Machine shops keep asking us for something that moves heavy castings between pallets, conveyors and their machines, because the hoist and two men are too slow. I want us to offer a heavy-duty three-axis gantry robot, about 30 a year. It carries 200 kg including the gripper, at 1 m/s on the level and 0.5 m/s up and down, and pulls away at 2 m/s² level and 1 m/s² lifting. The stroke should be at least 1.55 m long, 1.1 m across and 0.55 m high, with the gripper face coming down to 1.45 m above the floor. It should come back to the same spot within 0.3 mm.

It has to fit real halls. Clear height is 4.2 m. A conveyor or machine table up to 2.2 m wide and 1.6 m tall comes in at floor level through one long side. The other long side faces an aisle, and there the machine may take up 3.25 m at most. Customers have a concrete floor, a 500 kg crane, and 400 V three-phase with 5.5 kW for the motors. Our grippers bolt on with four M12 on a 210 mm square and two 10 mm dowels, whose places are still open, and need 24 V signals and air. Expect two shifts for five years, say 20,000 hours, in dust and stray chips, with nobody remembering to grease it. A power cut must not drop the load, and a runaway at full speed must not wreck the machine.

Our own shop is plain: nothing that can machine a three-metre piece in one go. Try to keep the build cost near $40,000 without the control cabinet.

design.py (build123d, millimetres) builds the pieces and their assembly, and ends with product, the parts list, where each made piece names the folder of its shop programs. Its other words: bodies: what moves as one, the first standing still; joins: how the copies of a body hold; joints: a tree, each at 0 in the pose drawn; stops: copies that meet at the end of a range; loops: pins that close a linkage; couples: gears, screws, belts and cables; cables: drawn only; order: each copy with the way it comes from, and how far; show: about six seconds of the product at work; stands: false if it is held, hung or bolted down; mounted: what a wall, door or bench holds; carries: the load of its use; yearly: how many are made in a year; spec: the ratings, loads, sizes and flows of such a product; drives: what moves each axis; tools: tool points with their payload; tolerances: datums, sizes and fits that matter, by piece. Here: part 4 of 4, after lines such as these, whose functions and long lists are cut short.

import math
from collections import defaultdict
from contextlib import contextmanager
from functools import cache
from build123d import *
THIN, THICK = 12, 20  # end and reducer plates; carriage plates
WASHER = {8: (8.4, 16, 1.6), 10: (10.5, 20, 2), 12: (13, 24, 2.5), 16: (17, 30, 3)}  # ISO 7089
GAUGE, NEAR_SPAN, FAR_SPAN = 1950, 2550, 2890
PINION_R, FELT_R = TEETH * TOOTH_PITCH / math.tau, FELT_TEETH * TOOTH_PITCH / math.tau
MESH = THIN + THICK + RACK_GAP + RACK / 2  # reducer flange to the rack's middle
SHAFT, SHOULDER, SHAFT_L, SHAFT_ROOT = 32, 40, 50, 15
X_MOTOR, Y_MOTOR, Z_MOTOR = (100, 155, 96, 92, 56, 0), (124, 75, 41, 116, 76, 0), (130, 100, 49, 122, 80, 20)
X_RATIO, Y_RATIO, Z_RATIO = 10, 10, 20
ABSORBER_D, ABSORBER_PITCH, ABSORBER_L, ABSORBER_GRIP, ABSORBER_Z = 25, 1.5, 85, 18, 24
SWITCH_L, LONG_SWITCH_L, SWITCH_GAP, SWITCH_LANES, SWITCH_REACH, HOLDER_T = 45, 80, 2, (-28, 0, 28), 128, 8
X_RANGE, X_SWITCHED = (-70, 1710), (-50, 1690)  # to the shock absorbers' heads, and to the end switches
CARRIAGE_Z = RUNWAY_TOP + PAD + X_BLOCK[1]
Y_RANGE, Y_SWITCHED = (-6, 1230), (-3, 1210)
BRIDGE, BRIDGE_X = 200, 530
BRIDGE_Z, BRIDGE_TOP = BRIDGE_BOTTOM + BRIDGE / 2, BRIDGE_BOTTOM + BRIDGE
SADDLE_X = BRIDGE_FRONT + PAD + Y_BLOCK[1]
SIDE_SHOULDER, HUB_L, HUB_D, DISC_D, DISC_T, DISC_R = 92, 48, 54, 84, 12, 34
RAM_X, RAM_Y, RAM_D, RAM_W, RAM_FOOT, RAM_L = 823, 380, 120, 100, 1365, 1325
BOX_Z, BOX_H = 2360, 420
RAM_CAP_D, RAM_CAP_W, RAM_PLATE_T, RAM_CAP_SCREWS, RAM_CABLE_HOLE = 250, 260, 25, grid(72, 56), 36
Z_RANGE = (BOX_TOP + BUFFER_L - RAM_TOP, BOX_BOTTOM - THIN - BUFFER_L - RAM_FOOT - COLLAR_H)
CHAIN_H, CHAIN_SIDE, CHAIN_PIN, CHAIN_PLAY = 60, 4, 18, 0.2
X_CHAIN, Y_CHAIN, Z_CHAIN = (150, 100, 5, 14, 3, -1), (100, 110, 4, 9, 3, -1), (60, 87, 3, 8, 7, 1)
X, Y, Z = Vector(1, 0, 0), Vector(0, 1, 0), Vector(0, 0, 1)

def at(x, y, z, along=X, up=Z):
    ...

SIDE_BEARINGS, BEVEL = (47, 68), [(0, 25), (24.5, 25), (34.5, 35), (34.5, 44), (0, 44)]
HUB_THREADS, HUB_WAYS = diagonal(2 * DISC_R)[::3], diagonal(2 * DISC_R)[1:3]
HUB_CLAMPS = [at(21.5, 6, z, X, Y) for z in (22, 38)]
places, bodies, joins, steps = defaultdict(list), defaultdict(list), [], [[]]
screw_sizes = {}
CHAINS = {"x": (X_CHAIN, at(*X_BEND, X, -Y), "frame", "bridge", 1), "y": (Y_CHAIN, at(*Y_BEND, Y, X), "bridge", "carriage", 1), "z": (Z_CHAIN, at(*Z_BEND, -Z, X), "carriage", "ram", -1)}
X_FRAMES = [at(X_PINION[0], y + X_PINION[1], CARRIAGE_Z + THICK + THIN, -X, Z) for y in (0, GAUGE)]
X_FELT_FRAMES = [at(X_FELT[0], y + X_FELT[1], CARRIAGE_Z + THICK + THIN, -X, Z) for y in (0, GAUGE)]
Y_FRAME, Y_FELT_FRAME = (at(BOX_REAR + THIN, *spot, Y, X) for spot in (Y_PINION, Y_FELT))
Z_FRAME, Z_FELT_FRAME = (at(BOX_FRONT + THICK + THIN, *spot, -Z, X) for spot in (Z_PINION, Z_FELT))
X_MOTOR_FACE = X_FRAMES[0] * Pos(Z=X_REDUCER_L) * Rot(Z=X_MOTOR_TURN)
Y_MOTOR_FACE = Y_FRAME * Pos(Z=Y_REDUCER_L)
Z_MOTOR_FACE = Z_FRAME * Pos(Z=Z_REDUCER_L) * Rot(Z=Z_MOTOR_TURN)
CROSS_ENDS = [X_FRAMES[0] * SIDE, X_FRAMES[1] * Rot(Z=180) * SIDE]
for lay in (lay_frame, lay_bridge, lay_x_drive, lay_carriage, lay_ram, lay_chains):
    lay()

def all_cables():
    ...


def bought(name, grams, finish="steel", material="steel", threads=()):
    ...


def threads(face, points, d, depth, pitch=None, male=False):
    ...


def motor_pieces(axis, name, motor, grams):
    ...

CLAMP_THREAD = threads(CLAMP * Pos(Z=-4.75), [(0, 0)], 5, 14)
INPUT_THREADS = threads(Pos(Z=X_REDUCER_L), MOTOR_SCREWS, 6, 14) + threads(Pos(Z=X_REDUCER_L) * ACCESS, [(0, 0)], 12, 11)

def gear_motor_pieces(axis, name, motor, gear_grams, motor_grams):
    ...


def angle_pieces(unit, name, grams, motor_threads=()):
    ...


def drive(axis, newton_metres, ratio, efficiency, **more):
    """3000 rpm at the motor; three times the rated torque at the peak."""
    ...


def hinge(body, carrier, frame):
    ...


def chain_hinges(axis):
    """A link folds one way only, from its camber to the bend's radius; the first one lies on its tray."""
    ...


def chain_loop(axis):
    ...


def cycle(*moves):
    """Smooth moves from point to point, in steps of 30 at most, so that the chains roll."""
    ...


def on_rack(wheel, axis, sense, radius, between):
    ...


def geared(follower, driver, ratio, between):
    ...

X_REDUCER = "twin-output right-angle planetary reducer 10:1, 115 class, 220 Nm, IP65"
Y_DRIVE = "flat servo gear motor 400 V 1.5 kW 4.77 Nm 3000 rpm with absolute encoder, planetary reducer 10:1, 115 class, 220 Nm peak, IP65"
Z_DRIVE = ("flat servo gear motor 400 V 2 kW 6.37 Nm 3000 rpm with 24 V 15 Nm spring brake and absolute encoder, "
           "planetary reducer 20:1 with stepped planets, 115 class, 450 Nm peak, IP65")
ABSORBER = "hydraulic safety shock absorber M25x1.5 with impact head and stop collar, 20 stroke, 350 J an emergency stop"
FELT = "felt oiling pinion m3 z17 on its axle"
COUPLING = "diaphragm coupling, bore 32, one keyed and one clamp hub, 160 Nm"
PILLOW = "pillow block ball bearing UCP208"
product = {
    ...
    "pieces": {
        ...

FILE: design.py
        "Pinion": bought("helical pinion m3 z20, bore 32 with keyway, case-hardened and ground", 700),
        "Key": bought("parallel key DIN 6885 A 10x8x36", 21),
        "Felt pinion": bought(FELT, 25, "grey felt", "felt"),
        "Felt axle": bought(FELT, 55, threads=threads(Pos(Z=-THIN), [(0, 0)], 10, THICK, male=True) + threads(Pos(Z=-THIN), [(0, 0)], 5, 7)),
        "Oil elbow": bought("swivel elbow M5 with sealing ring, for 4 mm tube", 8, "nickel", "brass", threads(Pos(), [(0, 0)], 5, 5, male=True)),
        **motor_pieces("X", "servo motor 400 V 2 kW 6.37 Nm 3000 rpm with absolute encoder, IP65", X_MOTOR, (2000, 2600, 1700)),
        **angle_pieces("X reducer", X_REDUCER, (7200, 3100), INPUT_THREADS),
        "X reducer input": bought(X_REDUCER, 150, threads=CLAMP_THREAD),
        **angle_pieces("Bevel box", "spiral bevel gearbox 1:1, 115 class, 150 Nm, IP65", (6000, 2200)),
        **gear_motor_pieces("Y", Y_DRIVE, Y_MOTOR, (1490, 1400), (900, 1800, 1030)),
        **gear_motor_pieces("Z", Z_DRIVE, Z_MOTOR, (2030, 1900), (1600, 2400, 1300)),
        "Coupling hub": bought(COUPLING, 780, threads=threads(Pos(Z=10), HUB_THREADS, 6, 10) + threads(at(HUB_D / 2, 0, SHAFT_L / 2, Z, X), [(0, 0)], 8, 7.7)),
        "Clamp hub": bought(COUPLING, 760, threads=threads(Pos(Z=10), HUB_THREADS, 6, 10) + [t for seat in HUB_CLAMPS for t in threads(seat * Pos(Z=-7), [(0, 0)], 6, 15)]),
        "Disc pack": bought(COUPLING, 200),
        "Pillow block": bought(PILLOW, 1500, "dark grey paint", "cast iron"),
        "Bearing insert": bought(PILLOW, 450, threads=threads(at(27, 0, 24, Z, X), [(0, 0)], 8, 7)),
        **{f"{axis} chain {part}": bought(f"cable chain {CHAIN_H} x {chain[0]}, R{chain[1]}, with end brackets and strain relief", grams if "link" in part else grams // 2, "black plastic", "PA6-GF30")
           for axis, chain, grams in (("X", X_CHAIN, 100), ("Y", Y_CHAIN, 120), ("Z", Z_CHAIN, 105)) for part in ("fixed end", "inner link", "outer link", "moving end")},
        "Shock absorber": bought(ABSORBER, 270, threads=threads(Pos(), [(0, 0)], ABSORBER_D, ABSORBER_L, ABSORBER_PITCH, True)),
        "Absorber plunger": bought(ABSORBER, 25, "#d9c23a plastic"),
        "Buffer": bought("polyurethane buffer 30 x 25 with M8 stud", 28, "#d9c23a plastic", "polyurethane", threads(Pos(), [(0, 0)], 8, 10, male=True)),
        **{name: bought(f"inductive proximity switch M12x1 x {length}, 24 V PNP normally closed, 4 mm range", length // 2, "nickel", "brass", threads(Pos(Z=length), [(0, 0)], 12, length, 1, True))
           for name, length in (("Proximity switch", SWITCH_L), ("Long proximity switch", LONG_SWITCH_L))},
        "Lock nut": {"bought": "ISO4035 M12x1"},
        "Nut M6": {"bought": "ISO7040 M6"},
        "Distribution box": bought("passive sensor distribution box 24 V, six M12 ports and trunk", 150, "black plastic", "PA6-GF30"),
        "Oil pump": bought("lubrication pump 24 V 12 W, 0.5 l, four metered outlets, level switch", 1600, "dark grey plastic", "PA6-GF30"),
        "Oil distributor": bought("progressive oil distributor, 13 metered outlets for 4 mm tube", 420, "aluminium", "aluminium"),
        "Entry plate": bought("cable entry plate with gasket and eleven sealing membranes, IP65", 45, "dark grey plastic", "PA6-GF30"),
        "Base connector": bought("modular heavy-duty connector 400 V 40 A with encoder, signal and air modules", 450, "dark grey paint", "aluminium"),
        "Motor plug": bought("keyed round servo plug M17x1, 630 V 20 A", 45, "black plastic", "zinc", threads(Pos(), [(0, 0)], 17, 8, 1, True)),
        "Tool socket": bought("keyed tool socket M12 in an M16x1.5 body, 8 poles, 24 V 2 A", 40, "nickel", "brass", threads(Pos(), [(0, 0)], 16, RAM_PLATE_T, 1.5, True)),
        "Air coupling": bought("push-in air coupling M16x1.5 with O-ring, for 8 mm hose, 10 bar", 35, "nickel", "brass", threads(Pos(), [(0, 0)], 16, 10, 1.5, True)),
        "Earth lug": bought("crimp ring lug DIN 46234 6-6", 3, "tin", "copper"),
        **{name: bought(f"cable tie with screw eye, {length} long", grams, "black plastic", "PA6") for name, length, grams in (("Wide cable tie", 300, 4), ("Cable tie", 150, 2), ("Pipe tie", 100, 1))},
        "Slot grommet": bought("oval rubber grommet for a 44 x 20 slot", 4, "black rubber", "rubber"),
        "Grommet": bought("rubber grommet for a 50 mm hole", 8, "black rubber", "rubber"),
        "Dowel 10x30": {"bought": "ISO2338 10x30"},
        "Dowel 8x24": {"bought": "ISO2338 8x24"},
        "Dowel 8x40": {"bought": "ISO2338 8x40"},
        **{f"Washer M{d}": {"bought": f"ISO7089 M{d}"} for d in WASHER},
        **{name: {"bought": f"{standard} M{d}x{length}"} for name, (standard, d, length) in screw_sizes.items()},
    },
    "bodies": dict(bodies),
    "joins": joins,
    "tolerances": {"together": [["Saddle", "Near side plate"], ["Saddle", "Far side plate"], ["Front plate", "Near side plate"]]},
    # The ranges end where shock absorbers and buffers are met; the controller and then the end switches stop short of them.
    # At the sides of the work space the controller keeps a load that is wider than the tool plate below runways and column caps.
    "joints": [
        {"name": "x", "type": "slide", "on": "frame", "moves": "bridge", "at": [BRIDGE_X, GAUGE / 2, CARRIAGE_Z], "axis": [1, 0, 0], "range": X_RANGE},
        {"name": "y", "type": "slide", "on": "bridge", "moves": "carriage", "at": [SADDLE_X, RAM_Y, BRIDGE_Z], "axis": [0, 1, 0], "range": Y_RANGE},
        {"name": "z", "type": "slide", "on": "carriage", "moves": "ram", "at": [RAM_X, RAM_Y, BOX_Z], "axis": [0, 0, 1], "range": Z_RANGE},
        hinge("x pinion", "bridge", X_FRAMES[0]), hinge("x rotor", "bridge", X_MOTOR_FACE), hinge("cross shaft", "bridge", CROSS_ENDS[0] * Pos(Z=SIDE_BEARINGS[1])),
        hinge("far pinion", "bridge", X_FRAMES[1]), hinge("x felt", "bridge", X_FELT_FRAMES[0] * Pos(Z=-MESH)), hinge("far felt", "bridge", X_FELT_FRAMES[1] * Pos(Z=-MESH)),
        hinge("y pinion", "carriage", Y_FRAME), hinge("y rotor", "carriage", Y_MOTOR_FACE), hinge("y felt", "carriage", Y_FELT_FRAME * Pos(Z=-MESH)),
        hinge("z pinion", "carriage", Z_FRAME), hinge("z rotor", "carriage", Z_MOTOR_FACE), hinge("z felt", "carriage", Z_FELT_FRAME * Pos(Z=-MESH)),
        *(joint for axis in CHAINS for joint in chain_hinges(axis)),
    ],
    "loops": [chain_loop(axis) for axis in CHAINS],
    "stops": [
        {"joint": "x", "at": X_RANGE[0], "between": ["Long striker-1", "Absorber plunger-1"]}, {"joint": "x", "at": X_RANGE[1], "between": ["Long striker-1", "Absorber plunger-3"]},
        {"joint": "y", "at": Y_RANGE[0], "between": ["Striker-1", "Absorber plunger-9"]}, {"joint": "y", "at": Y_RANGE[1], "between": ["Long striker-3", "Absorber plunger-11"]},
        {"joint": "z", "at": Z_RANGE[0], "between": ["Ram cap-1", "Buffer-1"]}, {"joint": "z", "at": Z_RANGE[1], "between": ["Collar block-4", "Buffer-3"]},
    ],
    "couples": [
        on_rack("x pinion", "x", -1, PINION_R, ["Pinion-1", "X rack-1"]),
        geared("x rotor", "x pinion", X_RATIO, ["X reducer input-1", "X reducer output-1"]),
        geared("cross shaft", "x pinion", 1, ["X reducer side shaft-1", "X reducer output-1"]),
        geared("far pinion", "cross shaft", 1, ["Bevel box output-1", "Bevel box side shaft-1"]),
        on_rack("far pinion", "x", -1, PINION_R, ["Pinion-2", "X rack-2"]),
        on_rack("y pinion", "y", 1, PINION_R, ["Pinion-4", "Y rack-1"]),
        geared("y rotor", "y pinion", Y_RATIO, ["Y reducer input-1", "Y reducer output-1"]),
        on_rack("z pinion", "z", 1, PINION_R, ["Pinion-3", "Z rack-1"]),
        geared("z rotor", "z pinion", Z_RATIO, ["Z reducer input-1", "Z reducer output-1"]),
        on_rack("x felt", "x", -1, FELT_R, ["Felt pinion-1", "X rack-1"]), on_rack("far felt", "x", -1, FELT_R, ["Felt pinion-2", "X rack-2"]),
        on_rack("y felt", "y", 1, FELT_R, ["Felt pinion-3", "Y rack-1"]), on_rack("z felt", "z", 1, FELT_R, ["Felt pinion-4", "Z rack-1"]),
    ],
    "drives": [drive("x", 6.37, X_RATIO, 0.93), drive("y", 4.77, Y_RATIO, 0.95), drive("z", 6.37, Z_RATIO, 0.92, brake=True)],
    "tools": [{"on": "Tool plate-1", "at": [RAM_X, RAM_Y, RAM_FOOT - RAM_PLATE_T], "payload_kg": 200}],
    # The cabinet (left out) takes 400 V three-phase through an isolator and a 16 A breaker; all its lines come in by the base connector.
    # 400 V, three servo drives, each behind a 10 A breaker, 6 A rated and 18 A peak: X, Y and Z motors by the shielded power
    #   cables (4G1 and a pair), whose green-yellow core earths each motor.
    # 24 V 1 A, the Z drive's brake output through the safety relay: the Z brake, by the pair in the Z power cable.
    #   The two Z end switches also hold in a relay of their own, past the PLC. When either opens at its flag, that relay cuts the Z drive's
    #   torque and the brake's current together. A held key bridges it, to let the ram creep onto its buffers.
    # 5 V 0.2 A from each drive's feedback input: the three absolute encoders, by the encoder cables.
    # 24 V, PLC, each trunk behind a 2 A fuse: the bridge trunk to its box, and on to the X end and reference switches and the oil pump;
    #   the carriage trunk to its box, and on to the Y and Z switches; the tool cable to the socket in the tool plate.
    # Earth, 6 mm2 from the connector's earth contact: a lug each on frame, bridge and carriage. The ram carries only 24 V.
    # Air at 6 bar runs beside the tool cable to the port in the tool plate; the valves belong to the gripper.
    # The racks, pinions and cross shaft are open, so the robot works inside a fence. The stop buttons and door switches, on cabinet and
    #   fence, act on the safety relay by two channels: it ramps the drives down, lets the Z brake close and cuts their torque.
    #   Without mains, the X and Y drives short their motors through the braking resistors; the shock absorbers take full speed even so.
    "cables": list(all_cables()),
    "order": steps[0],  # the ram is let down on its buffers before the Z motor comes off or a gripper is changed; a hoist holds it until its brake is fitted
    "show": cycle(({"z": 400}, 1.45), ({"x": 1100, "y": 900}, 1.8), ({"z": -20}, 1.45), ({"x": 550, "y": 450, "z": 280}, 1.25), ({"x": 0, "y": 0, "z": 0}, 1.2)),
    "carries": [{"on": ["Tool plate-1"], "newtons": 2000}],
    "stands": False,
    "mounted": [f"Foot plate-{k}" for k in (1, 2, 3, 4)],  # by sixteen M20 floor anchors, which the site supplies
    "spec": {
        "grams": 1500000,
        "volts": 400, "watts": 5500,
        "loads": [{"on": "Tool plate-1", "newtons": 2200, "way": [0, 0, -1]}],
    },
}
